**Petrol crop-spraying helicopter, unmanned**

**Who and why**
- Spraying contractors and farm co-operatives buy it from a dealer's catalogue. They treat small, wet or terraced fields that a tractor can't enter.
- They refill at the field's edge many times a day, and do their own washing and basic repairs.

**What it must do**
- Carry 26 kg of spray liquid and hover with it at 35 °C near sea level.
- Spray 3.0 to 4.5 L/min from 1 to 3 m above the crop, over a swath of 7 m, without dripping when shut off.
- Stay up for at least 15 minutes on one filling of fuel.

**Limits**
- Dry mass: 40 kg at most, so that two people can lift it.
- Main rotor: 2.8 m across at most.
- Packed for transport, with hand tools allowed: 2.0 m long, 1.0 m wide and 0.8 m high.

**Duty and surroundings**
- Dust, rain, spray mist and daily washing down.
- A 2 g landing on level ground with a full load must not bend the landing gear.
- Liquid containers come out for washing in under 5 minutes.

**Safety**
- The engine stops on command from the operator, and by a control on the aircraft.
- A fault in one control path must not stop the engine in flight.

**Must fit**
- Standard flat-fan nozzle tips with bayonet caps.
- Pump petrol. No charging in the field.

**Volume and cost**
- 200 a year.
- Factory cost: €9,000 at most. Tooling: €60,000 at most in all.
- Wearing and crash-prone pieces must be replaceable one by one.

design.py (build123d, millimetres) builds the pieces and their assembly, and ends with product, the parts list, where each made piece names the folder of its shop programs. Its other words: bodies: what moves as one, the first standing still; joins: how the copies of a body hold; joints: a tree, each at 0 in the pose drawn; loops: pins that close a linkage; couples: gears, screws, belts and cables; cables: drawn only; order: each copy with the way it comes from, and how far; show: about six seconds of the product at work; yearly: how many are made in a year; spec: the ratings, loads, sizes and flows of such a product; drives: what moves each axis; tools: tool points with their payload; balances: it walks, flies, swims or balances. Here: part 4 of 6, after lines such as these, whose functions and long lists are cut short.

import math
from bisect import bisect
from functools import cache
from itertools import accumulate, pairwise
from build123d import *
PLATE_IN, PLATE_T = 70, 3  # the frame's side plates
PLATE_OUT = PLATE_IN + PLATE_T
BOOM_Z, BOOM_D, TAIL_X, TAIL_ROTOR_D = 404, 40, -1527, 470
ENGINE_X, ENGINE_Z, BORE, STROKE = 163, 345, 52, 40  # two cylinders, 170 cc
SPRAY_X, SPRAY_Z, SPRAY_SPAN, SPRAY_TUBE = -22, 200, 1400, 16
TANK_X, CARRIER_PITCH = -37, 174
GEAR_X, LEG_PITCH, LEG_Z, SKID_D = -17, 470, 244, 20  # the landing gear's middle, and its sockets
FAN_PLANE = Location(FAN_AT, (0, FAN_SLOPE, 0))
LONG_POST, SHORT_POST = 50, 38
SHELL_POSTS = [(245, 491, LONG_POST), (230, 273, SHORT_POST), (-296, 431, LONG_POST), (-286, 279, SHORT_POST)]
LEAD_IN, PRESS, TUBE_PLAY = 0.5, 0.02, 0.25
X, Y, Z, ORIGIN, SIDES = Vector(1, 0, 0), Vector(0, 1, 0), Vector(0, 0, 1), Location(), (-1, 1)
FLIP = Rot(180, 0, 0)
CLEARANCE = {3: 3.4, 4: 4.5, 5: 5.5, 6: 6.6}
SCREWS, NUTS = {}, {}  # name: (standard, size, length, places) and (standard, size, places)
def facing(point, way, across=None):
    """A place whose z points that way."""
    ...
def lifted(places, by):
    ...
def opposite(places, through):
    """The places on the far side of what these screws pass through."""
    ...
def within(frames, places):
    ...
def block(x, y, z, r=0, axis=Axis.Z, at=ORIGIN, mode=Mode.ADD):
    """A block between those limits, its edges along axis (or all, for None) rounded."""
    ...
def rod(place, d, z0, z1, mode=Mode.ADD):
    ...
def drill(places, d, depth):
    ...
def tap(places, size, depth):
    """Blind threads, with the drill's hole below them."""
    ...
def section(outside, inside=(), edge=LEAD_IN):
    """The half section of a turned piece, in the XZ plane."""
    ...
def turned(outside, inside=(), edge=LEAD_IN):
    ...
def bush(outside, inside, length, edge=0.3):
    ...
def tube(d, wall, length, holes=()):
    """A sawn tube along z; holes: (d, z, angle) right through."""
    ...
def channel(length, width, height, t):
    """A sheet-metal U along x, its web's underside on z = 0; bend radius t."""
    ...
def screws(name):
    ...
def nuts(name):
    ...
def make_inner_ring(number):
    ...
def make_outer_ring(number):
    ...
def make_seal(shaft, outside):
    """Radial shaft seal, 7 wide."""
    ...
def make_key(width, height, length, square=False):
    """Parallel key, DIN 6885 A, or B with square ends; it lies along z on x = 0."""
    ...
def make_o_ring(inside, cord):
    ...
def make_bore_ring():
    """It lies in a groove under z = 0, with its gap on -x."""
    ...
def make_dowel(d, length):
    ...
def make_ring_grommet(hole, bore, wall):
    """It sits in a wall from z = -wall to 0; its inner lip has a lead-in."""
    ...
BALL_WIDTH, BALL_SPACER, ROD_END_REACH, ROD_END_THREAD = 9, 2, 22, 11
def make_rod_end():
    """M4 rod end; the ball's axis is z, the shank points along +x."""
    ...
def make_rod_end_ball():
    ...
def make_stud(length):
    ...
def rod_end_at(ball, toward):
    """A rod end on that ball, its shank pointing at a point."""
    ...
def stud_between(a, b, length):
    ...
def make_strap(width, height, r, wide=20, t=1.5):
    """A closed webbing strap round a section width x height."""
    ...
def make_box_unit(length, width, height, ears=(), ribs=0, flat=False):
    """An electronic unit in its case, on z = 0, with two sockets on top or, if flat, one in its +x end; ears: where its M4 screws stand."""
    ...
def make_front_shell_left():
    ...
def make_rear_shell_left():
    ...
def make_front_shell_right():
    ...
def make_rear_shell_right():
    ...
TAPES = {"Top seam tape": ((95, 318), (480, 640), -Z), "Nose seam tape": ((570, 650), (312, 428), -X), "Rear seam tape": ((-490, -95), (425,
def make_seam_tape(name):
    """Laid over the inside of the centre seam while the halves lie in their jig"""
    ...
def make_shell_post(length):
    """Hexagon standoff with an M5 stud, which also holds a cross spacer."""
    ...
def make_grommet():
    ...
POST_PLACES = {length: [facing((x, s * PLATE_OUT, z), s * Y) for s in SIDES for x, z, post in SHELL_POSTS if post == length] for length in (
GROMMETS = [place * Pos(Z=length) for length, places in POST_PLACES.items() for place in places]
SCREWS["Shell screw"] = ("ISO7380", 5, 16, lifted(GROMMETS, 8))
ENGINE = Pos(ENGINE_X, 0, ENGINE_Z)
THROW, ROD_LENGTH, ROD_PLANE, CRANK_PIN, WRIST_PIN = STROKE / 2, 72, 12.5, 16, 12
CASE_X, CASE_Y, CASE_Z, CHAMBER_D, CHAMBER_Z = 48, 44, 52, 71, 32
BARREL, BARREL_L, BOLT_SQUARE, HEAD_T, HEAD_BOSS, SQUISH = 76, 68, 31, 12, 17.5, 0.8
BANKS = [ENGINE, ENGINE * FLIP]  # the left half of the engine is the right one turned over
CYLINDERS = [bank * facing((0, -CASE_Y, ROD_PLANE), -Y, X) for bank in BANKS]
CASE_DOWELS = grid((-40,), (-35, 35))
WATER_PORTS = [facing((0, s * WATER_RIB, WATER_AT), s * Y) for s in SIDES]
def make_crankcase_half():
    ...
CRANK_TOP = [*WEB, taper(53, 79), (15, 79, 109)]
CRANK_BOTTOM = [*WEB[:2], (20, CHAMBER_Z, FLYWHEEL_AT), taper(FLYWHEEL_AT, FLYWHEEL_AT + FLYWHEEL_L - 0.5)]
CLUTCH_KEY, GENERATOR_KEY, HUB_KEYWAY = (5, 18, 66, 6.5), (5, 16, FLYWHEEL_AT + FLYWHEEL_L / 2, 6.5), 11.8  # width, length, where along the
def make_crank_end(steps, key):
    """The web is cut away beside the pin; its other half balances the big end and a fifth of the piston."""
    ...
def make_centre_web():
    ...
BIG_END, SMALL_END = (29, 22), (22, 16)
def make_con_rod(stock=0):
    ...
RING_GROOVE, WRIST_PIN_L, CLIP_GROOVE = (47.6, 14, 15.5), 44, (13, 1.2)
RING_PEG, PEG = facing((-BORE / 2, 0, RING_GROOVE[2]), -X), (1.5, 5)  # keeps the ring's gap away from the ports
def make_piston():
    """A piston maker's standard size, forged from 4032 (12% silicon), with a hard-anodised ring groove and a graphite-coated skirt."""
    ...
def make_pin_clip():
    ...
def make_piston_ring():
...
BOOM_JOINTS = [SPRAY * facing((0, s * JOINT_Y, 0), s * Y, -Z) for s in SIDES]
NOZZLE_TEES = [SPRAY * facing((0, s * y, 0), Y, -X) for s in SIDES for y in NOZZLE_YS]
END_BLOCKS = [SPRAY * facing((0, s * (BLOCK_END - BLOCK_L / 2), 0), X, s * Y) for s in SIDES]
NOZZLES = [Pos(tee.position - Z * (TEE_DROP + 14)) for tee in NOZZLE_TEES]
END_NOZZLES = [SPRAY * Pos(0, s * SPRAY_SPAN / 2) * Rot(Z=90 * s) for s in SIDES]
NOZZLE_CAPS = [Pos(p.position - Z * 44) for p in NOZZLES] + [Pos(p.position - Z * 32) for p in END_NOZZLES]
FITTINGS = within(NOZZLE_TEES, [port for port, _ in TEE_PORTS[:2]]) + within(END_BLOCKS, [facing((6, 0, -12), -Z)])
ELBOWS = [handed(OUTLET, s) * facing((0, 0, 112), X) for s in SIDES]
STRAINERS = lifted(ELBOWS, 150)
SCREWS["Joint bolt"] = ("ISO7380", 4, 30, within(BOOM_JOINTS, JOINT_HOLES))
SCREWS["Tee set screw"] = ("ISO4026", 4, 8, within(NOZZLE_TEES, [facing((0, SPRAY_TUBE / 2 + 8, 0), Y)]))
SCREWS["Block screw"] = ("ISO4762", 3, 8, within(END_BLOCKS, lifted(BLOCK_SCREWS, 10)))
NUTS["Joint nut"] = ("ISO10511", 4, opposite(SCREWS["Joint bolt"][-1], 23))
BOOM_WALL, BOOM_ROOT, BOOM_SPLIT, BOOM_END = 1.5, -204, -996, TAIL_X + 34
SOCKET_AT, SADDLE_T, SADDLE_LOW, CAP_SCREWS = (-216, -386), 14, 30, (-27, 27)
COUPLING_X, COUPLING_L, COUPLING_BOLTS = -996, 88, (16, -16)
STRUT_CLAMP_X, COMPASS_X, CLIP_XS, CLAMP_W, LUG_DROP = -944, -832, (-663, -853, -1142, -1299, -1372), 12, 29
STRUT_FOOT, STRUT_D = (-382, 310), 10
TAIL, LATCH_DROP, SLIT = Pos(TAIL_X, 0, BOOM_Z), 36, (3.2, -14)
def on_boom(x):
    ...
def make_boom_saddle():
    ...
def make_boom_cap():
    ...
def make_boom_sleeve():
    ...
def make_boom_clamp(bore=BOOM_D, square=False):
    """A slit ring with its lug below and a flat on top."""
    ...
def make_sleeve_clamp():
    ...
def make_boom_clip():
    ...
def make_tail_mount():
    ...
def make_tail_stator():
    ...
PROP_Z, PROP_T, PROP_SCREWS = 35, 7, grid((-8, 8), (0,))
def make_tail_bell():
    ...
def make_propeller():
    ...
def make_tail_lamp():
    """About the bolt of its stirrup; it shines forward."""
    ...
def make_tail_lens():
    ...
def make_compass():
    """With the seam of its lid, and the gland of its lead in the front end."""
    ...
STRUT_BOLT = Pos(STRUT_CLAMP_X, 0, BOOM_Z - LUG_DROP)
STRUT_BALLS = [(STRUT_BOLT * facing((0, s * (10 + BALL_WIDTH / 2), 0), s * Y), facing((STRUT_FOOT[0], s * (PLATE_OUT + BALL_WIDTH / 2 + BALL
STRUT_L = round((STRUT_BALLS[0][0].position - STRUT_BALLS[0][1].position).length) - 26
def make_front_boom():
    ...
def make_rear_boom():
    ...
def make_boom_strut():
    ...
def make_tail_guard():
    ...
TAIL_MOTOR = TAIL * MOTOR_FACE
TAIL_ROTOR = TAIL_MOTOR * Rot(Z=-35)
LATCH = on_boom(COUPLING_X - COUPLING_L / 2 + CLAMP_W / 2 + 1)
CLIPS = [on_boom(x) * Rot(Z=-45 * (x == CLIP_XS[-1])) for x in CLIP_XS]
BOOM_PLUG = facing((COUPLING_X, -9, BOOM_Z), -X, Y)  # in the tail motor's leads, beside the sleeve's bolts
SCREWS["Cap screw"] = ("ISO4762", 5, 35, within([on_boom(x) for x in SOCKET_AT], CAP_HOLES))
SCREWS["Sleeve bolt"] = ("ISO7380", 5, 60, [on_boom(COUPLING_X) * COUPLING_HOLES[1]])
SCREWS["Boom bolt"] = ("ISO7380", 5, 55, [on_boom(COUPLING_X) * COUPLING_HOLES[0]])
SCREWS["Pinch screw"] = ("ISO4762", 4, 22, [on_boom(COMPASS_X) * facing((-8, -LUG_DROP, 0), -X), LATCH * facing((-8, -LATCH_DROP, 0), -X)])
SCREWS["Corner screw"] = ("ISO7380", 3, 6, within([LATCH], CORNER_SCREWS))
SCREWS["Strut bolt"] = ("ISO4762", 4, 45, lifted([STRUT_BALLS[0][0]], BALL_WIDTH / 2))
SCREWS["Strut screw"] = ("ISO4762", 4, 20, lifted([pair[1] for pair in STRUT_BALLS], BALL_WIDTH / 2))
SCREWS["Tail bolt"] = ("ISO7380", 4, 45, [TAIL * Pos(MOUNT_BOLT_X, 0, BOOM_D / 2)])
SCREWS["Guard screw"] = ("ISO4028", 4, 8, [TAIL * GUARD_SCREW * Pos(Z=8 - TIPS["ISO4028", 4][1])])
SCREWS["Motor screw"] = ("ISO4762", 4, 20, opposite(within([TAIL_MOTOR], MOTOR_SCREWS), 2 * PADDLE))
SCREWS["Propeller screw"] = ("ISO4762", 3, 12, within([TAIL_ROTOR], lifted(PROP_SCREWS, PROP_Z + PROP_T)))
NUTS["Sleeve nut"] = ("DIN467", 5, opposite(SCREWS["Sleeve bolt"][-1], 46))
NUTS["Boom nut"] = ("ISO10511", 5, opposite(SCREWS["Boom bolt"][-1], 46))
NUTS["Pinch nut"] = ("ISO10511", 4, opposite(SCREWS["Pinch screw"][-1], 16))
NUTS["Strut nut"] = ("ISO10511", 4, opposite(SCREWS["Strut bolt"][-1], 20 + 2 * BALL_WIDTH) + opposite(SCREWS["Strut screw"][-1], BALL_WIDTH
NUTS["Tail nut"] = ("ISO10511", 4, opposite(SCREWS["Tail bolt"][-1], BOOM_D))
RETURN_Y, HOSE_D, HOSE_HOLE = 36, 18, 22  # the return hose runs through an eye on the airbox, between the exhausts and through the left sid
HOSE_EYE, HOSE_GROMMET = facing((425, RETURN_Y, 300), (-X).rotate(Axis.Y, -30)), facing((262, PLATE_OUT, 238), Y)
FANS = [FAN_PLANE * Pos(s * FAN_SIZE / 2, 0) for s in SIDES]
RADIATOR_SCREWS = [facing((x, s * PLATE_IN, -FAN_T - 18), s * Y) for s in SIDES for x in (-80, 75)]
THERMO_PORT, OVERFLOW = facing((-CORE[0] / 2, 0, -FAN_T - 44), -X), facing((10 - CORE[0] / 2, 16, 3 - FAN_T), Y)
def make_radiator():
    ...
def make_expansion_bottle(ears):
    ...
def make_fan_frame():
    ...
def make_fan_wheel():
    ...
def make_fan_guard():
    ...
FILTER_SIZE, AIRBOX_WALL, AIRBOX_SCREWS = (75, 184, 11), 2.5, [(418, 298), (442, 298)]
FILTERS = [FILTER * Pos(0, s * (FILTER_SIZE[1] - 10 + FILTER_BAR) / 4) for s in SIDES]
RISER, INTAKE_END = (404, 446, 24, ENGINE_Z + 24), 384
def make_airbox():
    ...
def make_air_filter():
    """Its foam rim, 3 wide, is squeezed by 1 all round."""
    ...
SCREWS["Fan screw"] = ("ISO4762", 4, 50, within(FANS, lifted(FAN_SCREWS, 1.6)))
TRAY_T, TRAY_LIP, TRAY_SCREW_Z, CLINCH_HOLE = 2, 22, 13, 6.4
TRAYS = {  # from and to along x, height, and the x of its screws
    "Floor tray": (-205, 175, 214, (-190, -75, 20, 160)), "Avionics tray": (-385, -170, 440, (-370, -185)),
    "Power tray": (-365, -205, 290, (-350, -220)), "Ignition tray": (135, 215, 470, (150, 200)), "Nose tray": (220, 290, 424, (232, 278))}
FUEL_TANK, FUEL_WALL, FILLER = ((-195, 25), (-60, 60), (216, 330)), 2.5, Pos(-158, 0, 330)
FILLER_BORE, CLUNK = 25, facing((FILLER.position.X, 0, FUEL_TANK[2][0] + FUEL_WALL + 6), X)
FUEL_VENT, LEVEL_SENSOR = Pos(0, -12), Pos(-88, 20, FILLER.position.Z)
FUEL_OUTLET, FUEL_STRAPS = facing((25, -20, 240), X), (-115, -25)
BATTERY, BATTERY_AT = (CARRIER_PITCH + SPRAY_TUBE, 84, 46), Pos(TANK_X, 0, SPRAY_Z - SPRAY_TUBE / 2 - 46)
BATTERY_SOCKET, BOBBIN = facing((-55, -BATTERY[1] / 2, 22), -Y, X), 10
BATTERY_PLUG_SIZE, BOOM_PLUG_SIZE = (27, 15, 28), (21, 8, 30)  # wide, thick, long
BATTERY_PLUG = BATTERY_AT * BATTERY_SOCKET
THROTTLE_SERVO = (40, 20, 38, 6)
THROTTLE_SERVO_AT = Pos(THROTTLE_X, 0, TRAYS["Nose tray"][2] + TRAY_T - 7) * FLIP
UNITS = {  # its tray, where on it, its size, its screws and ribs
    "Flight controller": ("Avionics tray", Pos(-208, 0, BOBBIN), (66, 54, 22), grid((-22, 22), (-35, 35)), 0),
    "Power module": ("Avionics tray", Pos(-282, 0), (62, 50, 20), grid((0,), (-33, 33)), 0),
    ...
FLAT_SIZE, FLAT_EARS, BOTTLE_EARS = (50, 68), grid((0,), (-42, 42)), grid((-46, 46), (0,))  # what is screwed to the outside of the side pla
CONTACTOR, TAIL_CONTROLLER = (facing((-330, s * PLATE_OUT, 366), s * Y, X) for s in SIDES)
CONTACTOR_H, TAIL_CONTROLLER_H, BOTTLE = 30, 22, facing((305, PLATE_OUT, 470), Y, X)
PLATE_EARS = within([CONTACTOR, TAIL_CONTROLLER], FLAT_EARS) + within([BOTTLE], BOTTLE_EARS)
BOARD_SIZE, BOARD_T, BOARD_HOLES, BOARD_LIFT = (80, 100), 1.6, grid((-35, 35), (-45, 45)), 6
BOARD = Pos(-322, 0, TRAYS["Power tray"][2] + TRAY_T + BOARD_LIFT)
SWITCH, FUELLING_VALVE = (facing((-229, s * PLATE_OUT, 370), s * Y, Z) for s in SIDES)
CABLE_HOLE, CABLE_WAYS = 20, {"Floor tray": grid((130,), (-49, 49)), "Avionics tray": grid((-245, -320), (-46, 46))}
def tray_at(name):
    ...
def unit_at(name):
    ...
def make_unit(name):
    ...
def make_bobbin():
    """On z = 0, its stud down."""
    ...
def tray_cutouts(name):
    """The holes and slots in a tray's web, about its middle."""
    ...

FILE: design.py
def make_tray(name):
    x0, x1, _, xs = TRAYS[name]
    with BuildPart() as tray:
        add(channel(x1 - x0, 2 * PLATE_IN, TRAY_LIP, TRAY_T))
        extrude(tray_cutouts(name), TRAY_T, dir=Z, mode=Mode.SUBTRACT)
        drill([facing((x - (x0 + x1) / 2, PLATE_IN, TRAY_SCREW_Z), Y) for x in xs], CLINCH_HOLE, 2 * PLATE_IN)
    return tray.part


def fuel_form(inset):
    with BuildPart() as form:
        block(*((a + inset, b - inset) for a, b in FUEL_TANK), 18 - inset, None)
    return form.part


def make_fuel_tank():
    with BuildPart() as tank:
        add(fuel_form(0))
        add(fuel_form(FUEL_WALL), mode=Mode.SUBTRACT)
        drill([FILLER], FILLER_BORE, 4)
        drill([FUEL_OUTLET, LEVEL_SENSOR], PORT_HOLE, 4)
    return tank.part


def make_fuel_nipple():
    return turned([(4, -16, -8), (9, -8, -4.5), (8, -4.5, 1.5), (13, 1.5, 5), (4, 5, 14)], [(2.5, -16, 14)])


def make_level_sensor():
    return turned([(6, -104, -8), (9, -8, -4.5), (8, -4.5, 1.5), (20, 1.5, 10)])


def make_fuel_cap():
    """One nipple fills the tank; the other vents it and is its overflow."""
    with BuildPart() as cap:
        revolve(section([(44, 4, 21)], [(36, 4, 16)], 1.5), Axis.Z)
        for place in (ORIGIN, FUEL_VENT):
            rod(place, 4, 21, 29)
            drill([place * Pos(Z=29)], 2.5, 13)
    return cap.part


def make_fuelling_valve():
    """Takes the nozzle of the fuel can's pump, behind the left tank."""
    return turned([(4, -18, -10), (10, -10, -PLATE_T), (6, -PLATE_T, 12)], [(2.5, -18, 12)])


def make_board():
    with BuildPart() as board:
        block(*((-v / 2, v / 2) for v in BOARD_SIZE), (0, BOARD_T), 3)
        drill(lifted(BOARD_HOLES, BOARD_T), 3.2, BOARD_T)
    return board.part


def make_switch():
    with BuildPart() as switch:
        block((-6.5, 6.5), (-4, 4), (-13, -3))
        block((-5, 5), (-0.4, 0.4), (-18, -13))
        rod(ORIGIN, 6, -3, 5)
        rod(ORIGIN, 3, 5, 14.7)
    return switch.part


def make_panel_nut():
    with BuildPart() as nut:
        with BuildSketch():
            RegularPolygon(5, 6, major_radius=False)
            Circle(3, mode=Mode.SUBTRACT)
        extrude(amount=3)
    return nut.part


# ---------------------------------------------------------------- side plates
def xz(places):
    return [(round(p.position.X, 2), round(p.position.Z, 2)) for p in places]


SPACER, SPACER_THREAD = [(10, -PLATE_IN, PLATE_IN)], (5, 12)
SPACERS = [(x, z) for x, z, _ in SHELL_POSTS] + [(x + dx, LEG_Z) for x in SOCKET_XS for dx in SOCKET_SCREWS]
BULKHEAD_HOLES = [(ENGINE_X - CASE_X - BULKHEAD_T / 2, ENGINE_Z + z) for z in BULKHEAD_ROWS]
UNIT_HOLES = {"gearbox": xz(LUG_THREADS[:4]), "engine": BULKHEAD_HOLES, "deck": [(x, DECK_Z + DECK_T / 2) for x in DECK_SCREWS], "boom": [(x, BOOM_Z + z) for x in SOCKET_AT for z in (-7, -23)],
              "airbox": AIRBOX_SCREWS, "radiator": xz(within([FAN_PLANE], RADIATOR_SCREWS[:2]))}
FRAME_HOLES = [spot for spots in UNIT_HOLES.values() for spot in spots]
DOWEL_SPOTS = xz(LUG_DOWELS[:2] + within([Pos(Z=DECK_Z)], DECK_DOWELS[:2]))  # they line up the mast's two bearings
DOWEL_HOLES, DOWEL_SLOTS = ([(x, z) for x, z in DOWEL_SPOTS if s * x > 0] for s in (1, -1))  # reamed holes ahead of the mast carry lift and torque, level slots behind it lift alone
TRAY_HOLES = [(x, z + TRAY_SCREW_Z) for _, _, z, xs in TRAYS.values() for x in xs]
BELT_TAKE_UP, SLOTS = 1.5, BULKHEAD_HOLES + TRAY_HOLES[-2:]  # each way; the nose tray, with the throttle servo, goes with the engine
PLATE_OUTLINE = [(-390, 292), (-391, 330), (-398, 345), (-398, 462), (-165, 490), (130, 490), (255, 503), (352, 516), (512, 445), (506, 424), (454, 345), (454, 288), (406, 288), (376, 400), (364, 422), (120, 422),
                 (120, 286), (243, 286), (250, 260), (280, 252), (280, 221), (180, 208), (92, 208), (82, 186), (-156, 186), (-166, 208), (-222, 210), (-284, 218), (-310, 266)]
PLATE_WINDOWS = [[(-360, 332), (-240, 332), (-240, 400), (-360, 400)], [(-200, 250), (-95, 250), (-200, 338)], [(-75, 256), (-75, 350), (-178, 350)], [(-55, 250), (85, 250), (-55, 342)],
                 [(90, 268), (90, 354), (-36, 354)], [(-140, 388), (-75, 388), (-75, 460), (-140, 460)], [(-55, 398), (60, 398), (75, 420), (75, 460), (-55, 460)], [(125, 440), (215, 440), (215, 468), (125, 468)],
                 [(272, 456), (345, 456), (335, 490), (272, 481)], [(392, 420), (416, 330), (440, 350), (482, 425), (375, 476), (366, 452)], [(105, 246), (180, 246), (180, 272), (105, 272)]]


def make_side_plate():
    """Its sketch's x and y are the helicopter's x and z."""
    with BuildPart() as plate:
        with BuildSketch() as outline:
            Polygon(*PLATE_OUTLINE[::-1], align=None)
            for window in PLATE_WINDOWS:
                Polygon(*window, align=None, mode=Mode.SUBTRACT)
            fillet(outline.vertices(), 6)
            for spots, d in ((FRAME_HOLES + TRAY_HOLES + SPACERS, CLEARANCE[5]), ([STRUT_FOOT, *xz(SCREWS["Rail screw"][-1][:4] + PLATE_EARS[2:])], CLEARANCE[4]), (DOWEL_HOLES, FRAME_DOWEL[0]),
                             (xz(FLANGED_COLLARS[:3]), SPRAY_TUBE + 0.3), (xz(NUTS["Flange nut"][-1][:6]), CLINCH_HOLE), (xz([SWITCH]), 6.2), (xz([HOSE_GROMMET]), HOSE_HOLE)):
                with Locations(spots):
                    Circle(d / 2, mode=Mode.SUBTRACT)
            with Locations(SLOTS):
                SlotOverall(CLEARANCE[5] + 2 * BELT_TAKE_UP, CLEARANCE[5], mode=Mode.SUBTRACT)
            with Locations(DOWEL_SLOTS):
                SlotOverall(*DOWEL_SLOT, mode=Mode.SUBTRACT)
        extrude(amount=PLATE_T)
    return plate.part


def make_spacer():
    with BuildPart() as spacer:
        revolve(section(SPACER), Axis.Z)
        tap([Pos(Z=PLATE_IN), FLIP * Pos(Z=PLATE_IN)], *SPACER_THREAD)
    return spacer.part


def on_plates(spots):
    return [facing((x, s * PLATE_OUT, z), s * Y) for s in SIDES for x, z in spots]


SIDE_PLATES = [facing((0, y, 0), -Y, X) for y in (-PLATE_IN, PLATE_OUT)]
SCREWS["Frame screw"] = ("ISO7380", 5, 12, on_plates(FRAME_HOLES))
SCREWS["Tray screw"] = ("ISO7380", 5, 8, on_plates(TRAY_HOLES))
BOBBINS = lifted(within([unit_at("Flight controller")], UNITS["Flight controller"][3]), -BOBBIN)
SCREWS["Autopilot screw"] = ("ISO7380", 4, 8, lifted(BOBBINS, BOBBIN + 3))
SCREWS["Unit screw"] = ("ISO7380", 4, 12, lifted([unit_at(name) * ear for name in list(UNITS)[1:] for ear in UNITS[name][3]] + PLATE_EARS, 3))
SCREWS["Pump screw"] = ("ISO7380", 4, 10, within([PUMP_AT], lifted(PUMP_FEET, TRAY_T)))
SCREWS["Board screw"] = ("ISO7380", 3, 6, within([BOARD], lifted(BOARD_HOLES, BOARD_T)))
SCREWS["Throttle screw"] = ("ISO7380", 3, 10, opposite(within([THROTTLE_SERVO_AT], servo_holes(*THROTTLE_SERVO[:2])), 0))
NUTS["Tray nut"] = ("CLINCH", 5, opposite(SCREWS["Tray screw"][-1], PLATE_T + TRAY_T))
NUTS["Unit nut"] = ("ISO10511", 4, opposite(SCREWS["Unit screw"][-1][:-len(PLATE_EARS)], 3 + TRAY_T) + opposite(PLATE_EARS, PLATE_T))
NUTS["Bobbin nut"] = ("ISO10511", 4, opposite(BOBBINS, TRAY_T))
NUTS["Throttle nut"] = ("ISO10511", 3, opposite(SCREWS["Throttle screw"][-1], 3 + TRAY_T))


def make_battery():
    """Its lid fits between the side plates."""
    with BuildPart() as battery:
        block(*((-v / 2, v / 2) for v in BATTERY[:2]), (0, BATTERY[2]), SPRAY_TUBE / 2, Axis.Y)
        block((-70, 70), (0.2 - PLATE_IN, PLATE_IN - 0.2), (BATTERY[2] - 6, BATTERY[2]), 4)
        wide, thick, long = BATTERY_PLUG_SIZE
        block((-thick / 2, thick / 2), (-wide / 2, wide / 2), (-long / 2, 0), 3, at=BATTERY_SOCKET, mode=Mode.SUBTRACT)
    return battery.part


def make_connector(wide, thick, long):
    """The leads leave along z, side by side along y."""
    with BuildPart() as plug:
        block((-thick / 2, thick / 2), (-wide / 2, wide / 2), (-long / 2, long / 2), 3)
        for z in (-long / 4, 0, long / 4):
            block((thick / 2 - 1, thick), (-wide, wide), (z - 0.5, z + 0.5), mode=Mode.SUBTRACT)
    return plug.part


def make_fuel_strap():
    """Runs over the tank and under the tray."""
    with BuildPart() as strap:
        with BuildSketch() as loop:
            for more, mode in ((1.5, Mode.ADD), (0, Mode.SUBTRACT)):
                (_, half), (low, high) = FUEL_TANK[1:]
                with BuildLine():
                    FilletPolyline((0, high + more), (half + more, high + more), (half + more, low + 30), radius=18 + more)
                    Polyline((half + more, low + 30), (half + more, low - TRAY_T - more), (0, low - TRAY_T - more))
                    mirror(about=Plane.YZ)
                make_face(mode=mode)
        extrude(amount=10, both=True)
    return strap.part


def times(piece, places):
    return [place * piece for place in places]


MAST_BEARINGS = [Pos(Z=FLOOR_Z - 12), Pos(Z=TOP_BEARING_Z)]
CRANK_BEARINGS = lifted(BANKS, CHAMBER_Z)
SWASH = Pos(Z=SWASH_Z)
INTAKE_X = ENGINE_X + REED_X + REED_T + CARB_L + 1
TANK_GROMMETS = [*(handed(GAUGE * port, s) for s in SIDES for port in GAUGE_PORTS), FUEL_OUTLET, LEVEL_SENSOR]
STRUT_ENDS = [(a, b) for pair in STRUT_BALLS for a, b in (pair, pair[::-1])]
BLADE_FACES = within(BLADES, [ORIGIN, FLIP])
JACKETS = [Pos(ENGINE_X + CAN_AT[0], s * CAN_AT[1], ENGINE_Z) for s in SIDES]
CRANK_SENSOR, COOLANT_SENSOR, SENSOR_H = BRACKET * Pos(Z=BRACKET_T), FAN_PLANE * THERMO_PORT, 14

if __name__ == "__main__":
    assembly = Compound(children=[
        *times(make_side_plate(), SIDE_PLATES),  # Side plate
        *times(make_dowel(FRAME_DOWEL[0], 10), lifted(on_plates(DOWEL_SPOTS), -10)),  # Frame dowel
        *times(make_spacer(), [facing((x, 0, z), Y) for x, z in SPACERS]),  # Cross spacer
        tray_at("Floor tray") * make_tray("Floor tray"),  # Floor tray-1
        tray_at("Avionics tray") * make_tray("Avionics tray"),  # Avionics tray-1
        tray_at("Power tray") * make_tray("Power tray"),  # Power tray-1
        tray_at("Ignition tray") * make_tray("Ignition tray"),  # Ignition tray-1
        tray_at("Nose tray") * make_tray("Nose tray"),  # Nose tray-1
        ORIGIN * make_front_shell_left(),  # Front shell left-1
        ORIGIN * make_front_shell_right(),  # Front shell right-1
        ORIGIN * make_rear_shell_left(),  # Rear shell left-1
        ORIGIN * make_rear_shell_right(),  # Rear shell right-1
        ORIGIN * make_seam_tape("Top seam tape"),  # Top seam tape-1
        ORIGIN * make_seam_tape("Nose seam tape"),  # Nose seam tape-1
        ORIGIN * make_seam_tape("Rear seam tape"),  # Rear seam tape-1
        *times(make_shell_post(LONG_POST), POST_PLACES[LONG_POST]),  # Long post
        *times(make_shell_post(SHORT_POST), POST_PLACES[SHORT_POST]),  # Short post
        *times(make_grommet(), GROMMETS),  # Grommet

        *times(make_crankcase_half(), BANKS),  # Crankcase half
        *times(make_dowel(4, 16), within([ENGINE * Pos(Z=-8)], CASE_DOWELS)),  # Crankcase dowel
        *times(make_outer_ring("6004"), CRANK_BEARINGS),  # Main bearing outer
        *times(make_inner_ring("6004"), CRANK_BEARINGS),  # Main bearing inner
        *times(make_seal(20, 32), [place * FLIP for place in lifted(BANKS, CASE_Z)]),  # Crank seal

        CRANK_ENDS[0] * make_crank_end(CRANK_TOP, CLUTCH_KEY),  # Crank top-1
        CRANK_ENDS[1] * make_crank_end(CRANK_BOTTOM, GENERATOR_KEY),  # Crank bottom-1
        ENGINE * make_centre_web(),  # Centre web-1
        *times(make_dowel(CRANK_PIN, 36), lifted(CRANK_PINS, -17.5)),  # Crank pin
        *times(make_con_rod(), CON_RODS),  # Connecting rod
        *times(bush(BIG_END[1], CRANK_PIN + 0.04, 12), lifted(CON_RODS, -6)),  # Big-end bearing
        *times(bush(SMALL_END[1], WRIST_PIN + 0.06, 13), lifted(WRISTS, -6.5)),  # Small-end bearing
        *times(make_piston(), PISTONS),  # Piston
        *times(make_piston_ring(), lifted(PISTONS, RING_GROOVE[1] + 0.03)),  # Piston ring
        *times(make_dowel(PEG[0] + PRESS, PEG[1]), lifted(within(PISTONS, [RING_PEG]), -PEG[1] - 0.4)),  # Ring peg
        *times(bush(WRIST_PIN + PRESS, 7, WRIST_PIN_L), lifted(WRISTS, -WRIST_PIN_L / 2)),  # Wrist pin
        *times(make_pin_clip(), lifted(within(WRISTS, [FLIP, ORIGIN]), WRIST_PIN_L / 2 + 0.1)),  # Pin clip
        *times(make_cylinder(), CYLINDERS),  # Cylinder
        *times(make_liner(), CYLINDERS),  # Cylinder liner
        *times(make_o_ring(FIRE_RING, CORD), lifted(HEADS_AT, O_GROOVE[1] / 2)),  # Inner head seal
        *times(make_o_ring(WATER_RING, CORD), lifted(HEADS_AT, O_GROOVE[1] / 2)),  # Outer head seal
        *times(make_cylinder_head(), HEADS_AT),  # Cylinder head
        *times(make_spark_plug(), lifted(HEADS_AT, HEAD_BOSS)),  # Spark plug
        *times(make_plug_cap(), lifted(HEADS_AT, HEAD_BOSS)),  # Plug cap
        *times(make_barb(), within(CYLINDERS, WATER_PORTS)),  # Hose barb
        ENGINE * Pos(-CASE_X, 0) * make_bulkhead(),  # Engine bulkhead-1
        BRACKET * make_sensor_bracket(),  # Sensor bracket-1
        CRANK_SENSOR * make_plug(SENSOR_REACH, SENSOR_H),  # Crank sensor-1
        ENGINE * Pos(REED_X, 0) * make_reed_block(),  # Reed valve-1
        CARBURETTOR * make_carburettor(),  # Carburettor-1
        THROTTLE * Pos(Z=ENGINE_Z) * make_throttle_spindle(),  # Throttle spindle-1
        THROTTLE * Pos(Z=THROTTLE_Z) * make_throttle_coupling(),  # Throttle coupling-1
        THROTTLE_SERVO_AT * make_servo(*THROTTLE_SERVO),  # Throttle servo-1
        THROTTLE * Pos(Z=THROTTLE_SERVO_AT.position.Z) * FLIP * make_throttle_shaft(),  # Throttle servo shaft-1
        facing((INTAKE_X, 0, ENGINE_Z), X) * bush(39, 31, RISER[0] - 2 - INTAKE_X),  # Intake hose-1
        ORIGIN * make_airbox(),  # Airbox-1
        *times(turned([(6, -10, 0)], [(5, -10, 0)], 0), lifted(on_plates(AIRBOX_SCREWS), -PLATE_T)),  # Airbox insert
        *times(make_air_filter(), FILTERS),  # Air filter
        GENERATOR * make_generator_stator(),  # Generator stator-1
        FLYWHEEL * make_generator_rotor(),  # Generator rotor-1
        LEAD_GUARD * make_lead_guard(),  # Lead guard-1
        CRANK_ENDS[1] * Pos(GENERATOR_KEY[3], 0, GENERATOR_KEY[2]) * make_key(5, 5, GENERATOR_KEY[1]),  # Generator key-1
        *times(make_exhaust_flange(GASKET_T), lifted(FLANGES, -GASKET_T)),  # Exhaust gasket
        *times(make_exhaust_flange(), FLANGES),  # Exhaust flange
        *times(make_exhaust_header(), lifted(FLANGES, 1)),  # Exhaust header
        *times(make_muffler_can(), CANS),  # Muffler can
        *times(make_can_end(), CAN_ENDS[:2]),  # Muffler top
        *times(make_can_end(STUB_D), CAN_ENDS[2:]),  # Muffler bottom
        *times(make_exhaust_stub(), STUBS),  # Exhaust stub
        JACKETS[0] * make_muffler_jacket(-1),  # Muffler wrap right-1
        JACKETS[1] * make_muffler_jacket(1),  # Muffler wrap left-1

        ENGINE * Pos(CLUTCH_KEY[3], 0, CLUTCH_KEY[2]) * make_key(5, 5, CLUTCH_KEY[1]),  # Clutch key-1
        Pos(ENGINE_X, 0, CLUTCH_Z) * make_clutch(),  # Clutch-1
        Pos(ENGINE_X, 0, CLUTCH_Z + CLUTCH_L) * make_drum_spacer(),  # Drum spacer-1
        PULLEY * make_clutch_drum(),  # Clutch drum-1
        PULLEY * make_small_pulley(),  # Small pulley-1
        PULLEY * Pos(Z=DRUM_BEARING_Z) * bush(DRUM_BEARING[0], 21.1, DRUM_BEARING[1]),  # Drum bearing outer-1
        PULLEY * Pos(Z=DRUM_BEARING_Z) * bush(21, 15, DRUM_BEARING[1]),  # Drum bearing inner-1
        PULLEY * Pos(Z=PULLEY_W) * make_pulley_flange(),  # Pulley flange-1
        *times(make_end_washer(), END_WASHERS),  # End washer
        Pos(LAY_X, 0, PULLEY_Z + (PULLEY_W - BELT_WIDTH) / 2) * make_belt(),  # Belt-1
        LAYSHAFT * Pos(Z=SPRAG_Z + 14 - SPRAG_SEAT) * make_large_pulley(),  # Large pulley-1
        LAYSHAFT * Pos(Z=SPRAG_Z) * make_sprag(),  # Freewheel-1
        LAYSHAFT * Pos(Z=SPRAG_Z) * SPRAG_PIN * make_dowel(3, 14),  # Freewheel pin-1
        LAYSHAFT * Pos(SPRAG_KEY[3], 0, SPRAG_KEY[2]) * make_key(6, 4, 14, True),  # Freewheel key-1
        LAYSHAFT * Pos(Z=COVER_Z + 12) * make_seal_sleeve(),  # Seal sleeve-1
        LAYSHAFT * make_pinion_shaft(),  # Pinion shaft-1
        LAYSHAFT * Pos(Z=FLOOR_Z - 9) * make_outer_ring("6002"),  # Pinion foot bearing outer-1
        LAYSHAFT * Pos(Z=FLOOR_Z - 9) * make_inner_ring("6002"),  # Pinion foot bearing inner-1
        LAYSHAFT * Pos(Z=COVER_Z) * make_outer_ring("6004"),  # Pinion neck bearing outer-1
        LAYSHAFT * Pos(Z=COVER_Z) * make_inner_ring("6004"),  # Pinion neck bearing inner-1
        LAYSHAFT * Pos(Z=COVER_Z + 20) * FLIP * make_seal(25, 35),  # Pinion seal-1
        Pos(Z=COVER_Z + 7) * FLIP * make_seal(30, 42),  # Mast seal-1
        ORIGIN * make_gear_case(),  # Gear case-1
        Pos(Z=COVER_Z - (JOINT_T + GEAR_GASKET_T) / 2) * make_gear_gasket(),  # Gear case gasket-1
        Pos(Z=COVER_Z) * make_gear_cover(),  # Gear cover-1
        *times(make_dowel(4, 12), lifted(COVER_DOWELS, GEARBOX_TOP - 7)),  # Cover dowel
        *times(make_sump_cap(), ANVIL_WAYS),  # Sump cap
        DRAIN * FLIP * make_plug(10, 5),  # Drain plug-1
        BREATHER * Pos(Z=COVER_Z + COVER_T) * make_plug(5, 16),  # Breather-1
        PICKUP * Pos(Z=COVER_Z + COVER_T) * make_plug(PICKUP_REACH, 14),  # Rotor speed pickup-1
        ROTOR * make_mast(),  # Mast-1
        ROTOR * make_main_gear(),  # Main gear-1
        ROTOR * Pos(MAST_KEY[3], 0, MAST_KEY[2]) * make_key(8, 7, MAST_KEY[1]),  # Mast key-1
        *times(make_outer_ring("6005"), MAST_BEARINGS),  # Mast bearing outer
        *times(make_inner_ring("6005"), MAST_BEARINGS),  # Mast bearing inner

        Pos(Z=DECK_Z) * make_deck(),  # Deck-1
        *times(make_servo_mount(), [m * Rot(Z=180 * (k > 0)) for k, m in enumerate(SERVO_MOUNTS)]),  # Servo mount
        *times(make_servo(*SERVO), SERVOS),  # Servo
        *times(make_servo_shaft(SERVO[3], HORN_T - 0.5), SERVOS),  # Servo shaft
        *times(make_servo_horn(), SERVOS),  # Servo horn
        Pos(Z=DECK_TOP) * make_guide_sleeve(),  # Guide sleeve-1
        Pos(Z=SLINGER_Z) * make_slinger(),  # Mast slinger-1
        Pos(0, GUIDE_Y, DECK_TOP) * make_swash_guide(),  # Swash guide-1
        SWASH * make_swash_ball(),  # Swash ball-1
        SWASH * make_swash_race(),  # Swash race-1
        SWASH * make_fixed_ring(),  # Fixed ring-1
        SWASH * facing((0, -33, 0), -Y) * make_dowel(5, 36),  # Guide pin-1
        SWASH * Pos(Z=10) * make_inner_ring("6811"),  # Swash bearing inner-1
        SWASH * Pos(Z=10) * make_outer_ring("6811"),  # Swash bearing outer-1
        ROTOR * SWASH * make_turning_ring(),  # Turning ring-1
        ROTOR * SWASH * Pos(Z=10 - RETAINER_T) * make_retainer(),  # Bearing retainer-1
        SWASH * Pos(Z=SNAP_GROOVE[1] + 0.05) * make_snap_ring(),  # Snap ring-1
        *times(make_bore_ring(), [LAYSHAFT * Pos(Z=SPRAG_Z), SWASH * Pos(Z=RACE_GROOVE[2])]),  # Bore snap ring
        *times(make_rod_end(), LINK_ENDS),  # Rod end
        *times(make_rod_end_ball(), LINK_BALLS),  # Rod end ball
        *times(make_stud(SERVO_STUD), [stud_between(a, b, SERVO_STUD) for a, b in LINKS[:3]]),  # Servo rod
        *times(make_stud(PITCH_STUD), [stud_between(a, b, PITCH_STUD) for a, b in LINKS[3:]]),  # Pitch rod
        DRIVER_END * facing((ROD_END_REACH + 8, 0, 0), X) * make_stud(DRIVER_STUD),  # Driver rod-1
        ROTOR * Pos(Z=DRIVER_Z) * make_driver_collar(),  # Driver collar-1
        DRIVER_ARM_AT * make_driver_arm(),  # Driver arm-1
        facing(KNEE, (ROTOR * Pos(0, 1)).position.cross(KNEE - TURNING_BALLS[2].position), TURNING_BALLS[2].position - KNEE) * make_driver_eye(),  # Driver eye-1
        *times(make_dowel(3, 16), [DRIVER_ARM_AT * facing((x, -8, 0), Y) for x in (0, DRIVER_ARM)]),  # Driver pin
        ROTOR * PHASE_PIN * Pos(Z=NECK_Z - 5) * make_dowel(PHASE_HOLE[0], 10),  # Phase pin-1

        HEAD * make_hub(),  # Hub-1
        NUTS["Hub nut"][-1][0] * Pos(Z=-FITTED_WASHER) * bush(13, CROSS_BOLT_HOLE + 0.2, FITTED_WASHER),  # Hub washer-1
        *times(bush(DAMPER[0], SPINDLE_D, DAMPER[1]), on_spindle(HUB_HALF - DAMPER[1])),  # Damper
        HEAD * ALONG_X * make_spindle(),  # Spindle-1
        *times(make_spindle_spacer(), on_spindle(HUB_HALF)),  # Spindle spacer
        *times(make_grip(), GRIPS),  # Blade grip
        *times(bush(NEEDLE_D, JOURNAL_D, STACK[1] - STACK[0]), in_grips(STACK[0])),  # Grip seal
        *times(bush(NEEDLE_D, JOURNAL_D + 0.02, 12), in_grips(STACK[1]) + in_grips(STACK[3])),  # Grip bearing
        *times(make_grip_sleeve(), in_grips(STACK[2])),  # Grip sleeve
        *times(bush(THRUST_D - 0.04, JOURNAL_D + 0.2, STACK[6] - STACK[5] - THRUST_WASHER - 0.02), in_grips(STACK[5])),  # Thrust housing washer
        *times(bush(THRUST_D - 0.5, JOURNAL_D, THRUST_WASHER), on_spindle(STACK[-1] - THRUST_WASHER)),  # Thrust shaft washer
        *times(make_thrust_collar(), on_spindle(SPINDLE_END)),  # Thrust collar
        *times(make_grip_cap(), in_grips(FORK_X - CAP_L)),  # Grip cap
        *times(bush(8, 4.2, GREASE_WASHER, 0), within(GRIPS, GREASE_SCREWS)),  # Grease washer
        *times(make_pitch_arm(), GRIPS),  # Pitch arm
        *times(make_blade(), BLADES),  # Main blade
        *times(make_blade_core(), BLADES),  # Blade core
        *times(make_blade_tip(), within(BLADES, [BLADE_END])),  # Blade tip
        *times(make_blade_cuff(), [blade * Pos(Z=z) for blade in BLADES for z in (ROOT_T / 2, -ROOT_HALF)]),  # Blade cuff
        *times(make_rivet(RIVET_D, 2 * ROOT_HALF), within(BLADES, lifted(RIVETS, ROOT_HALF))),  # Blade rivet
        *times(make_blade_bush(), BLADES),  # Blade bush
        *times(make_lag_washer(), lifted(BLADE_FACES, ROOT_HALF)),  # Lag washer
        *times(bush(20, BLADE_BOLT_HOLE + 0.2, BLADE_WASHER), lifted(NUTS["Blade nut"][-1], -BLADE_WASHER)),  # Blade washer

        *times(make_leg_socket(), SOCKETS),  # Leg socket
        GEAR * make_skid_right(),  # Skid right-1
        GEAR * make_skid_left(),  # Skid left-1
        *times(make_wheel_hook(), HOOKS),  # Wheel hook
        *times(make_cross_tube(), [Pos(REAR_X, 0), Pos(FRONT_X, 0)]),  # Cross tube
        *times(make_tee_shell(), TEES),  # Tee shell
        *times(make_saddle(), SADDLES),  # Pipe saddle
        FRONT_TUBE * make_headlamp(),  # Headlamp-1
        *times(turned([(23.9, 0, 2.5)], edge=1), [FRONT_TUBE * facing((69, s * 32, -11), X) for s in SIDES]),  # Headlamp lens
        FRONT_TUBE * make_water_pump(),  # Water pump-1
        REAR_TUBE * make_radar(),  # Height radar-1
        FAN_PLANE * make_radiator(),  # Radiator-1
        COOLANT_SENSOR * make_plug(10, SENSOR_H),  # Coolant sensor-1
        HOSE_GROMMET * make_ring_grommet(HOSE_HOLE, HOSE_D, PLATE_T),  # Hose grommet-1
        BOTTLE * make_expansion_bottle(BOTTLE_EARS),  # Expansion bottle-1
        *times(make_fan_frame(), FANS),  # Fan frame
        *times(make_fan_wheel(), FANS),  # Fan wheel
        *times(make_fan_guard(), FANS),  # Fan guard

        *times(make_carrier_tube(), [facing((x, -CRADLE_YS[1], SPRAY_Z), Y) for x in CARRIER_XS]),  # Carrier tube
        *times(make_tube_insert(), CARRIER_ENDS),  # Tube insert
        *times(make_collar(), COLLARS),  # Shaft collar
        *times(make_collar(True), FLANGED_COLLARS),  # Flanged collar
        *times(make_inner_cradle_plate(), INNER_PLATES),  # Inner cradle plate
        *times(make_outer_cradle_plate(), OUTER_PLATES),  # Outer cradle plate
        *times(make_cradle_floor(), [Pos(TANK_X, s * FLOOR_Y, TANK_FLOOR) * FLIP for s in SIDES]),  # Cradle floor
        *times(make_floor_prop(), [cradle_at(CRADLE_YS[1] - FLOOR_T - CRADLE_T, s) for s in SIDES]),  # Floor prop

        *times(make_bumper(), opposite(SCREWS["Bumper screw"][-1], CRADLE_T)),  # Bumper
        *times(make_rail(), RAILS),  # Tank rail
        ORIGIN * make_tank_right(),  # Tank right-1
        ORIGIN * make_tank_left(),  # Tank left-1
        *times(make_filler_neck(), [handed(LID, s) for s in SIDES]),  # Filler neck
        *times(make_lid(), [handed(LID, s) for s in SIDES]),  # Tank lid
        *times(make_handle(), [Pos(sum(TANK_ROWS[-1][1:3]) / 2, s * HANDLE_Y, HANDLE_Z) for s in SIDES]),  # Tank handle
        *times(make_tank_boss(), [handed(p, s) for s in SIDES for p in TANK_BOSSES]),  # Tank boss
        *times(make_boss_insert(), [handed(p, s) for s in SIDES for p in TANK_BOSSES]),  # Tank boss insert
        *times(make_gauge(), [handed(GAUGE, s) for s in SIDES]),  # Level gauge
        *times(make_ring_grommet(PORT_HOLE, 7.4, FUEL_WALL), TANK_GROMMETS),  # Tank grommet
        *times(make_tank_valve(), [handed(OUTLET, s) for s in SIDES]),  # Tank valve
        *times(make_outlet(), [handed(OUTLET, s) for s in SIDES]),  # Tank outlet
        *times(tube(12 + 2 * PRESS, 2, 114), lifted(ELBOWS, 18)),  # Suction tube
        *times(make_strainer(), STRAINERS),  # Strainer
        PUMP_AT * make_spray_pump(),  # Spray pump-1
        FLOW_METER * make_flow_meter(),  # Flow meter-1
        SPRAY * facing((0, 1 - JOINT_Y, 0), Y, Z) * make_spray_centre_tube(),  # Spray centre tube-1
        *times(make_boom_joint(), BOOM_JOINTS),  # Spray joint
        *times(make_spray_arm(), lifted(BOOM_JOINTS, 1)),  # Spray arm
        *times(make_nozzle_tee(), NOZZLE_TEES),  # Nozzle tee
        *times(make_end_block(), END_BLOCKS),  # End block
        *times(make_end_cover(), lifted(END_BLOCKS, SPRAY_TUBE / 2)),  # End cover
        *times(make_push_fitting(), FITTINGS),  # Push-in fitting
        *times(make_nozzle_body(), NOZZLES),  # Nozzle body
        *times(make_end_nozzle_body(), END_NOZZLES),  # End nozzle body
        *times(make_nozzle_cap(), NOZZLE_CAPS),  # Nozzle cap
        *times(make_nozzle_tip(), NOZZLE_CAPS),  # Nozzle tip

        *times(make_boom_saddle(), [on_boom(x) for x in SOCKET_AT]),  # Boom saddle
        *times(make_boom_cap(), [on_boom(x) for x in SOCKET_AT]),  # Boom cap
        on_boom(BOOM_SPLIT + 0.5) * make_front_boom(),  # Front boom-1
        on_boom(BOOM_END) * make_rear_boom(),  # Rear boom-1
        on_boom(COUPLING_X) * make_boom_sleeve(),  # Boom sleeve-1
        LATCH * make_sleeve_clamp(),  # Sleeve clamp-1
        BOOM_PLUG * make_connector(*BOOM_PLUG_SIZE),  # Boom plug-1
        *times(make_boom_clamp(), [on_boom(COMPASS_X), on_boom(STRUT_CLAMP_X)]),  # Boom clamp
        *times(make_boom_clip(), CLIPS),  # Boom clip
        Pos(COMPASS_X, 0, BOOM_Z + BOOM_D / 2 + 5) * make_compass(),  # Compass-1
        STRUT_BOLT * make_tail_lamp(),  # Tail lamp-1
        STRUT_BOLT * make_tail_lens(),  # Tail lamp lens-1
        *times(make_boom_strut(), [stud_between(b, a, STRUT_L) * FLIP for a, b in STRUT_BALLS]),  # Boom strut
        *times(make_rod_end(), [rod_end_at(a, b.position) for a, b in STRUT_ENDS]),  # Strut end
        *times(make_rod_end_ball(), [a for a, _ in STRUT_ENDS]),  # Strut end ball
        *times(bush(8, 4.3, BALL_SPACER), lifted([b for _, b in STRUT_BALLS] + ARM_BALLS, -BALL_WIDTH / 2 - BALL_SPACER)),  # Ball spacer
        TAIL * make_tail_mount(),  # Tail motor mount-1
        TAIL * make_tail_guard(),  # Tail guard-1
        TAIL_MOTOR * make_tail_stator(),  # Tail motor stator-1
        TAIL_ROTOR * make_tail_bell(),  # Tail motor bell-1
        TAIL_ROTOR * Pos(Z=PROP_Z) * make_propeller(),  # Tail propeller-1

        ORIGIN * make_fuel_tank(),  # Fuel tank-1
        FILLER * bush(36, FILLER_BORE, 16),  # Fuel neck-1
        FILLER * make_fuel_cap(),  # Fuel cap-1
        FUEL_OUTLET * make_fuel_nipple(),  # Fuel nipple-1
        LEVEL_SENSOR * make_level_sensor(),  # Fuel level sensor-1
        CLUNK * turned([(12, -10, 10)], edge=2),  # Fuel pick-up-1
        FUELLING_VALVE * make_fuelling_valve(),  # Fuelling valve-1
        *times(make_fuel_strap(), [facing((x, 0, 0), X, Y) for x in FUEL_STRAPS]),  # Fuel tank strap
        BATTERY_AT * make_battery(),  # Battery-1
        *times(make_strap(BATTERY[0], BATTERY[2] + SPRAY_TUBE, SPRAY_TUBE / 2), [BATTERY_AT * facing((0, s * 24, (BATTERY[2] + SPRAY_TUBE) / 2), Y, X) for s in SIDES]),  # Battery strap
        BATTERY_PLUG * make_connector(*BATTERY_PLUG_SIZE),  # Battery plug-1
        *times(make_ring_grommet(CABLE_HOLE, 17, TRAY_T), [p for name, ways in CABLE_WAYS.items() for p in lifted(ways, TRAYS[name][2] + TRAY_T)]),  # Cable grommet
        *times(make_bobbin(), BOBBINS),  # Autopilot mount
        unit_at("Flight controller") * make_unit("Flight controller"),  # Flight controller-1
        unit_at("Power module") * make_unit("Power module"),  # Power module-1
        unit_at("Receiver") * make_unit("Receiver"),  # Receiver-1
        unit_at("Generator controller") * make_unit("Generator controller"),  # Generator controller-1
        unit_at("Pump controller") * make_unit("Pump controller"),  # Pump controller-1
        unit_at("Ignition box") * make_unit("Ignition box"),  # Ignition box-1
        CONTACTOR * make_box_unit(*FLAT_SIZE, CONTACTOR_H, FLAT_EARS, flat=True),  # Contactor-1
        TAIL_CONTROLLER * make_box_unit(*FLAT_SIZE, TAIL_CONTROLLER_H, FLAT_EARS, 7, True),  # Tail controller-1
        BOARD * make_board(),  # Switch board-1
        *times(bush(4.2, 3, BOARD_LIFT + TRAY_T, 0), within([BOARD], lifted(BOARD_HOLES, -BOARD_LIFT - TRAY_T))),  # Board standoff
        SWITCH * make_switch(),  # Ignition switch-1
        *times(make_panel_nut(), [SWITCH, FUELLING_VALVE]),  # Panel nut

        *screws("Shell screw"),  # Shell screw
        *screws("Crankcase screw"),  # Crankcase screw
        *screws("Head bolt"),  # Head bolt
        *screws("Engine screw"),  # Engine screw
        *screws("Reed screw"),  # Reed screw
        *screws("Carburettor screw"),  # Carburettor screw
        *screws("Stator screw"),  # Stator screw
        *screws("Lead guard screw"),  # Lead guard screw
        *screws("Exhaust bolt"),  # Exhaust bolt
        *screws("Bracket screw"),  # Bracket screw
        *screws("Coupling set screw"),  # Coupling set screw
        *screws("Shaft screw"),  # Shaft screw
        *screws("Pulley screw"),  # Pulley screw
        *screws("Drum screw"),  # Drum screw
        *screws("Jack screw"),  # Jack screw
        *screws("Cover screw"),  # Cover screw
        *screws("Mount screw"),  # Mount screw
        *screws("Servo screw"),  # Servo screw
        *screws("Horn screw"),  # Horn screw
        *screws("Sleeve screw"),  # Sleeve screw
        *screws("Guide screw"),  # Guide screw
        *screws("Horn ball screw"),  # Horn ball screw
        *screws("Ball screw"),  # Ball screw
        *screws("Retainer screw"),  # Retainer screw
        *screws("Collar set screw"),  # Collar set screw
        *screws("Hub bolt"),  # Hub bolt
        *screws("Spindle bolt"),  # Spindle bolt
        *screws("Hub plug"),  # Hub plug
        *screws("Arm screw"),  # Arm screw
        *screws("Grease screw"),  # Grease screw
        *screws("Blade bolt"),  # Blade bolt
        *screws("Tip screw"),  # Tip screw
        *screws("Socket screw"),  # Socket screw
        *screws("Leg bolt"),  # Leg bolt
        *screws("Tee screw"),  # Tee screw
        *screws("Hook bolt"),  # Hook bolt
        *screws("Saddle screw"),  # Saddle screw
        *screws("Handle screw"),  # Handle screw
        *screws("Tank screw"),  # Tank screw
        *screws("Flange screw"),  # Flange screw
        *screws("Bumper screw"),  # Bumper screw
        *screws("Floor screw"),  # Floor screw
        *screws("Floor peg"),  # Floor peg
        *screws("Thumb screw"),  # Thumb screw
        *screws("Rail screw"),  # Rail screw
        *screws("Collar screw"),  # Collar screw
        *screws("Joint bolt"),  # Joint bolt
        *screws("Tee set screw"),  # Tee set screw
        *screws("Block screw"),  # Block screw
        *screws("Cap screw"),  # Cap screw
        *screws("Sleeve bolt"),  # Sleeve bolt
        *screws("Boom bolt"),  # Boom bolt
        *screws("Pinch screw"),  # Pinch screw
        *screws("Corner screw"),  # Corner screw
        *screws("Strut bolt"),  # Strut bolt
        *screws("Strut screw"),  # Strut screw
        *screws("Tail bolt"),  # Tail bolt
        *screws("Guard screw"),  # Guard screw
        *screws("Motor screw"),  # Motor screw
        *screws("Propeller screw"),  # Propeller screw
        *screws("Fan screw"),  # Fan screw
        *screws("Frame screw"),  # Frame screw
        *screws("Tray screw"),  # Tray screw
        *screws("Unit screw"),  # Unit screw
        *screws("Autopilot screw"),  # Autopilot screw
        *screws("Pump screw"),  # Pump screw
        *screws("Board screw"),  # Board screw
        *screws("Throttle screw"),  # Throttle screw
        *nuts("Hub nut"),  # Hub nut
        *nuts("Jack nut"),  # Jack nut
        *nuts("Blade nut"),  # Blade nut
        *nuts("Leg nut"),  # Leg nut
        *nuts("Hook nut"),  # Hook nut
        *nuts("Floor nut"),  # Floor nut
        *nuts("Flange nut"),  # Flange nut
        *nuts("Rail nut"),  # Rail nut
        *nuts("Joint nut"),  # Joint nut
        *nuts("Sleeve nut"),  # Sleeve nut
        *nuts("Boom nut"),  # Boom nut
        *nuts("Pinch nut"),  # Pinch nut
        *nuts("Strut nut"),  # Strut nut
        *nuts("Tail nut"),  # Tail nut
        *nuts("Tray nut"),  # Tray nut
        *nuts("Unit nut"),  # Unit nut
        *nuts("Bobbin nut"),  # Bobbin nut
        *nuts("Throttle nut"),  # Throttle nut
    ])


# ---------------------------------------------------------------- the product
AL, HARD_AL, SHEET_AL = "aluminium 6061-T6", "aluminium 7075-T6", "aluminium 5052-H32"
SHAFT_STEEL, GEAR_STEEL, STAINLESS = "alloy steel 42CrMo4", "case-hardening steel 16MnCr5", "stainless steel 304"
BRIGHT, WHITE, BLACK, DARK, YELLOW = "aluminium", "white plastic", "black plastic", "black paint", "#e6f03c plastic"
MADE = {  # (material, finish): {piece: count}
    (AL, DARK): {"Side plate": 2, "Boom strut": 2, "Tail motor mount": 1, "Spray joint": 2},
    (AL, BRIGHT): {
        "Cross spacer": 8, "Crankcase half": 2, "Cylinder": 2, "Cylinder head": 2, "Engine bulkhead": 1, "Sensor bracket": 1, "Lead guard": 1, "Pulley flange": 1, "Gear case": 1,
        "Gear cover": 1, "Deck": 1, "Servo mount": 3, "Swash guide": 1, "Grip sleeve": 2, "Leg socket": 4, "Wheel hook": 2, "Bearing retainer": 1, "Inner cradle plate": 2,
        "Outer cradle plate": 2, "Floor prop": 2, "End block": 2, "End cover": 2, "Boom saddle": 2, "Boom cap": 2, "Front boom": 1,
        "Rear boom": 1, "Boom sleeve": 1, "Sleeve clamp": 1, "Boom clamp": 2, "Nozzle tee": 4, "Skid right": 1, "Skid left": 1, "Cross tube": 2, "Tank handle": 2},
    (HARD_AL, BRIGHT): {"Small pulley": 1, "Large pulley": 1, "Guide sleeve": 1, "Fixed ring": 1, "Turning ring": 1, "Driver collar": 1, "Driver arm": 1, "Driver eye": 1, "Hub": 1,
                        "Blade grip": 2, "Pitch arm": 2, "Blade cuff": 4, "Carrier tube": 2, "Spray centre tube": 1, "Spray arm": 2},
    (SHEET_AL, BRIGHT): {"Floor tray": 1, "Avionics tray": 1, "Power tray": 1, "Ignition tray": 1, "Nose tray": 1, "Cradle floor": 2, "Tank rail": 4},
    (AL, "#b01822 paint"): {"Tail guard": 1},
    (SHAFT_STEEL, "steel"): {"Crank top": 1, "Crank bottom": 1, "Centre web": 1, "Drum spacer": 1, "Clutch drum": 1, "End washer": 3, "Seal sleeve": 1, "Mast": 1, "Spindle": 1,
                             "Thrust collar": 2, "Blade bush": 2},
    ("bearing steel 100Cr6", "steel"): {"Spindle spacer": 2},
    ("acetal (POM)", WHITE): {"Lag washer": 4},
    (GEAR_STEEL, "steel"): {"Connecting rod": 2, "Pinion shaft": 1, "Main gear": 1},
    (STAINLESS, "stainless steel"): {"Exhaust flange": 2, "Exhaust header": 2, "Muffler can": 2, "Muffler top": 2, "Muffler bottom": 2, "Exhaust stub": 2},
    ("cast iron", "steel"): {"Cylinder liner": 2},
    ("copper", "copper"): {"Exhaust gasket": 2},
    ("rubber NBR", "black rubber"): {"Gear case gasket": 1},
    ("ASA", WHITE): {"Front shell left": 1, "Front shell right": 1, "Rear shell left": 1, "Rear shell right": 1},
    ("HDPE", "#eeeeea plastic"): {"Tank right": 1, "Tank left": 1, "Fuel tank": 1},
    ("PA12", BLACK): {"Airbox": 1},
    ("aluminium 6063-T6", "white paint"): {"Main blade": 2},
    (AL, "white paint"): {"Blade tip": 2},
    ("foam", WHITE): {"Blade core": 2},
    ("FR4", "green plastic"): {"Switch board": 1}}
STANDARD = {  # piece: (count, name)
    "Crankcase dowel": (2, "ISO2338 4x16"), "Cover dowel": (2, "ISO2338 4x12"), "Guide pin": (1, "ISO2338 5x36"), "Driver pin": (2, "ISO2338 3x16"),
    "Ring peg": (2, "ISO2338 1.5x5"), "Freewheel pin": (1, "ISO2338 3x14"), "Frame dowel": (8, "ISO2338 4x10"), "Phase pin": (1, "ISO2338 3x10"), "Blade rivet": (8, "RIVET 5x20"),
    "Servo rod": (3, f"ROD M4x{SERVO_STUD}"), "Pitch rod": (2, f"ROD M4x{PITCH_STUD}"), "Driver rod": (1, f"ROD M4x{DRIVER_STUD}"),
    "Panel nut": (2, "ISO4035 M6x0.75"), "Airbox insert": (4, "INSERT M5x10"), "Board standoff": (4, f"STANDOFF M3x{BOARD_LIFT + TRAY_T}"),
    **{name: (len(places), f"{standard} M{size}x{length}") for name, (standard, size, length, places) in SCREWS.items()},
    **{name: (len(places), f"{standard} M{size}") for name, (standard, size, places) in NUTS.items()}}
CARB, ROD_END, FAN = "diaphragm carburettor, 24 bore", "rod end M4 with steel ball, 25 degrees each way", "high-pressure fan 120 x 38 with brushless motor, 48 V 96 W, 11500 rpm, 0.138 m3/s, 1300 Pa, IP55"
BIG_SERVO, SMALL_SERVO, TAIL_DRIVE = "brushless servo 12 V, 7.5 N m", "digital servo 12 V, 1.5 N m", "brushless outrunner motor 48 V, 2000 W peak"
HEADLAMP, TAIL_LAMP, TANK_BOSS = "twin LED lamp 12 V 10 W", "LED flood lamp 12 V 9 W", "blind spin-weld boss 18 with moulded-in stainless insert M5"
WRAP, THRUST_BEARING = "exhaust heat wrap, 6 of silica mat in bright foil, 1000 deg C", "cylindrical roller thrust bearing 81104, 20 x 35 x 10, C 25 kN, C0 53 kN"
STEEL, ALLOY, RUBBER, NYLON = ("steel", "steel"), (AL, BRIGHT), ("rubber NBR", "black rubber"), ("PA6", BLACK)
BOUGHT = {  # piece: (count, name, material, finish, grams)
    "Long post": (4, "hexagon standoff M5 x 50", *ALLOY, 7), "Short post": (4, "hexagon standoff M5 x 38", *ALLOY, 5), "Grommet": (8, "canopy grommet 5 x 8", *RUBBER, 1),
    "Crank seal": (2, "shaft seal 20 x 32 x 7 FKM", "rubber FKM", "black rubber", 5), "Pinion seal": (1, "shaft seal 25 x 35 x 7 NBR", *RUBBER, 5), "Mast seal": (1, "shaft seal 30 x 42 x 7 NBR", *RUBBER, 7),
    "Crank pin": (2, "hardened bearing roller 16 x 36", "bearing steel 100Cr6", "steel", 56), "Wrist pin": (2, "hardened piston pin 12 x 44", "bearing steel 100Cr6", "steel", 26),
    "Big-end bearing": (2, "needle cage K16 x 22 x 12", *STEEL, 10), "Small-end bearing": (2, "needle cage K12 x 16 x 13", *STEEL, 6),
    "Pin clip": (4, "wire circlip DIN 73130, 12 x 1", "spring steel", "blackened steel", 0.2),
    "Inner head seal": (2, "O-ring 55 x 1.5 FKM", "rubber FKM", "black rubber", 0.6), "Outer head seal": (2, "O-ring 70 x 1.5 FKM", "rubber FKM", "black rubber", 0.7),
    "Muffler wrap right": (1, WRAP, "fabric", BRIGHT, 55), "Muffler wrap left": (1, WRAP, "fabric", BRIGHT, 55), **{name: (1, "glass tape 30, laid in epoxy", "fabric", WHITE, 6) for name in TAPES},
    "Crank sensor": (1, "Hall ignition pickup M8, 5 V", *STEEL, 12), "Coolant sensor": (1, "coolant temperature sensor M8, NTC", "brass C360", "brass", 10),
    "Throttle coupling": (1, "flexible beam coupling 6 x 6, 16 x 29", *ALLOY, 12), "Expansion bottle": (1, "coolant expansion bottle 0.1 L with vented cap", "PP", "#e8e8e4 plastic", 28),
    "Piston": (2, "forged two-stroke piston 52 for a 12 pin, aluminium 4032-T6, anodised groove, coated skirt", "aluminium 4032-T6", BRIGHT, 104),
    "Piston ring": (2, "piston ring 52 x 1.5", "cast iron", "blackened steel", 3), "Spark plug": (2, "spark plug CM-6, M10 x 1", "steel", WHITE, 14), "Plug cap": (2, "screened plug cap", "silicone", "black rubber", 14),
    "Hose barb": (4, "hose barb 14, M12 x 1.5", *ALLOY, 7), "Reed valve": (1, "reed valve block, 24 bore", *ALLOY, 90),
    "Carburettor": (1, CARB, *ALLOY, 150), "Throttle spindle": (1, CARB, "brass C360", "brass", 10),
    "Throttle servo": (1, SMALL_SERVO, *NYLON, 58), "Throttle servo shaft": (1, SMALL_SERVO, *STEEL, 3),
    "Intake hose": (1, "silicone coupler 32", "silicone", "black rubber", 55), "Air filter": (2, "pleated panel air filter 87 x 67 with foam rim", "foam", "#7d8468 plastic", 18),
    "Generator stator": (1, "frameless starter-generator stator 82, 48 V 1500 W", "steel", "copper", 500), "Generator rotor": (1, "magnet flywheel 96 with ignition trigger magnet, taper bore 1:10", *STEEL, 400),
    "Generator key": (1, "parallel key DIN 6885 A 5 x 5 x 16", *STEEL, 3), "Clutch key": (1, "parallel key DIN 6885 A 5 x 5 x 18", *STEEL, 3),
    "Freewheel key": (1, "parallel key DIN 6885-3 B 6 x 4 x 14", *STEEL, 3), "Mast key": (1, "parallel key DIN 6885 A 8 x 7 x 22", *STEEL, 9),
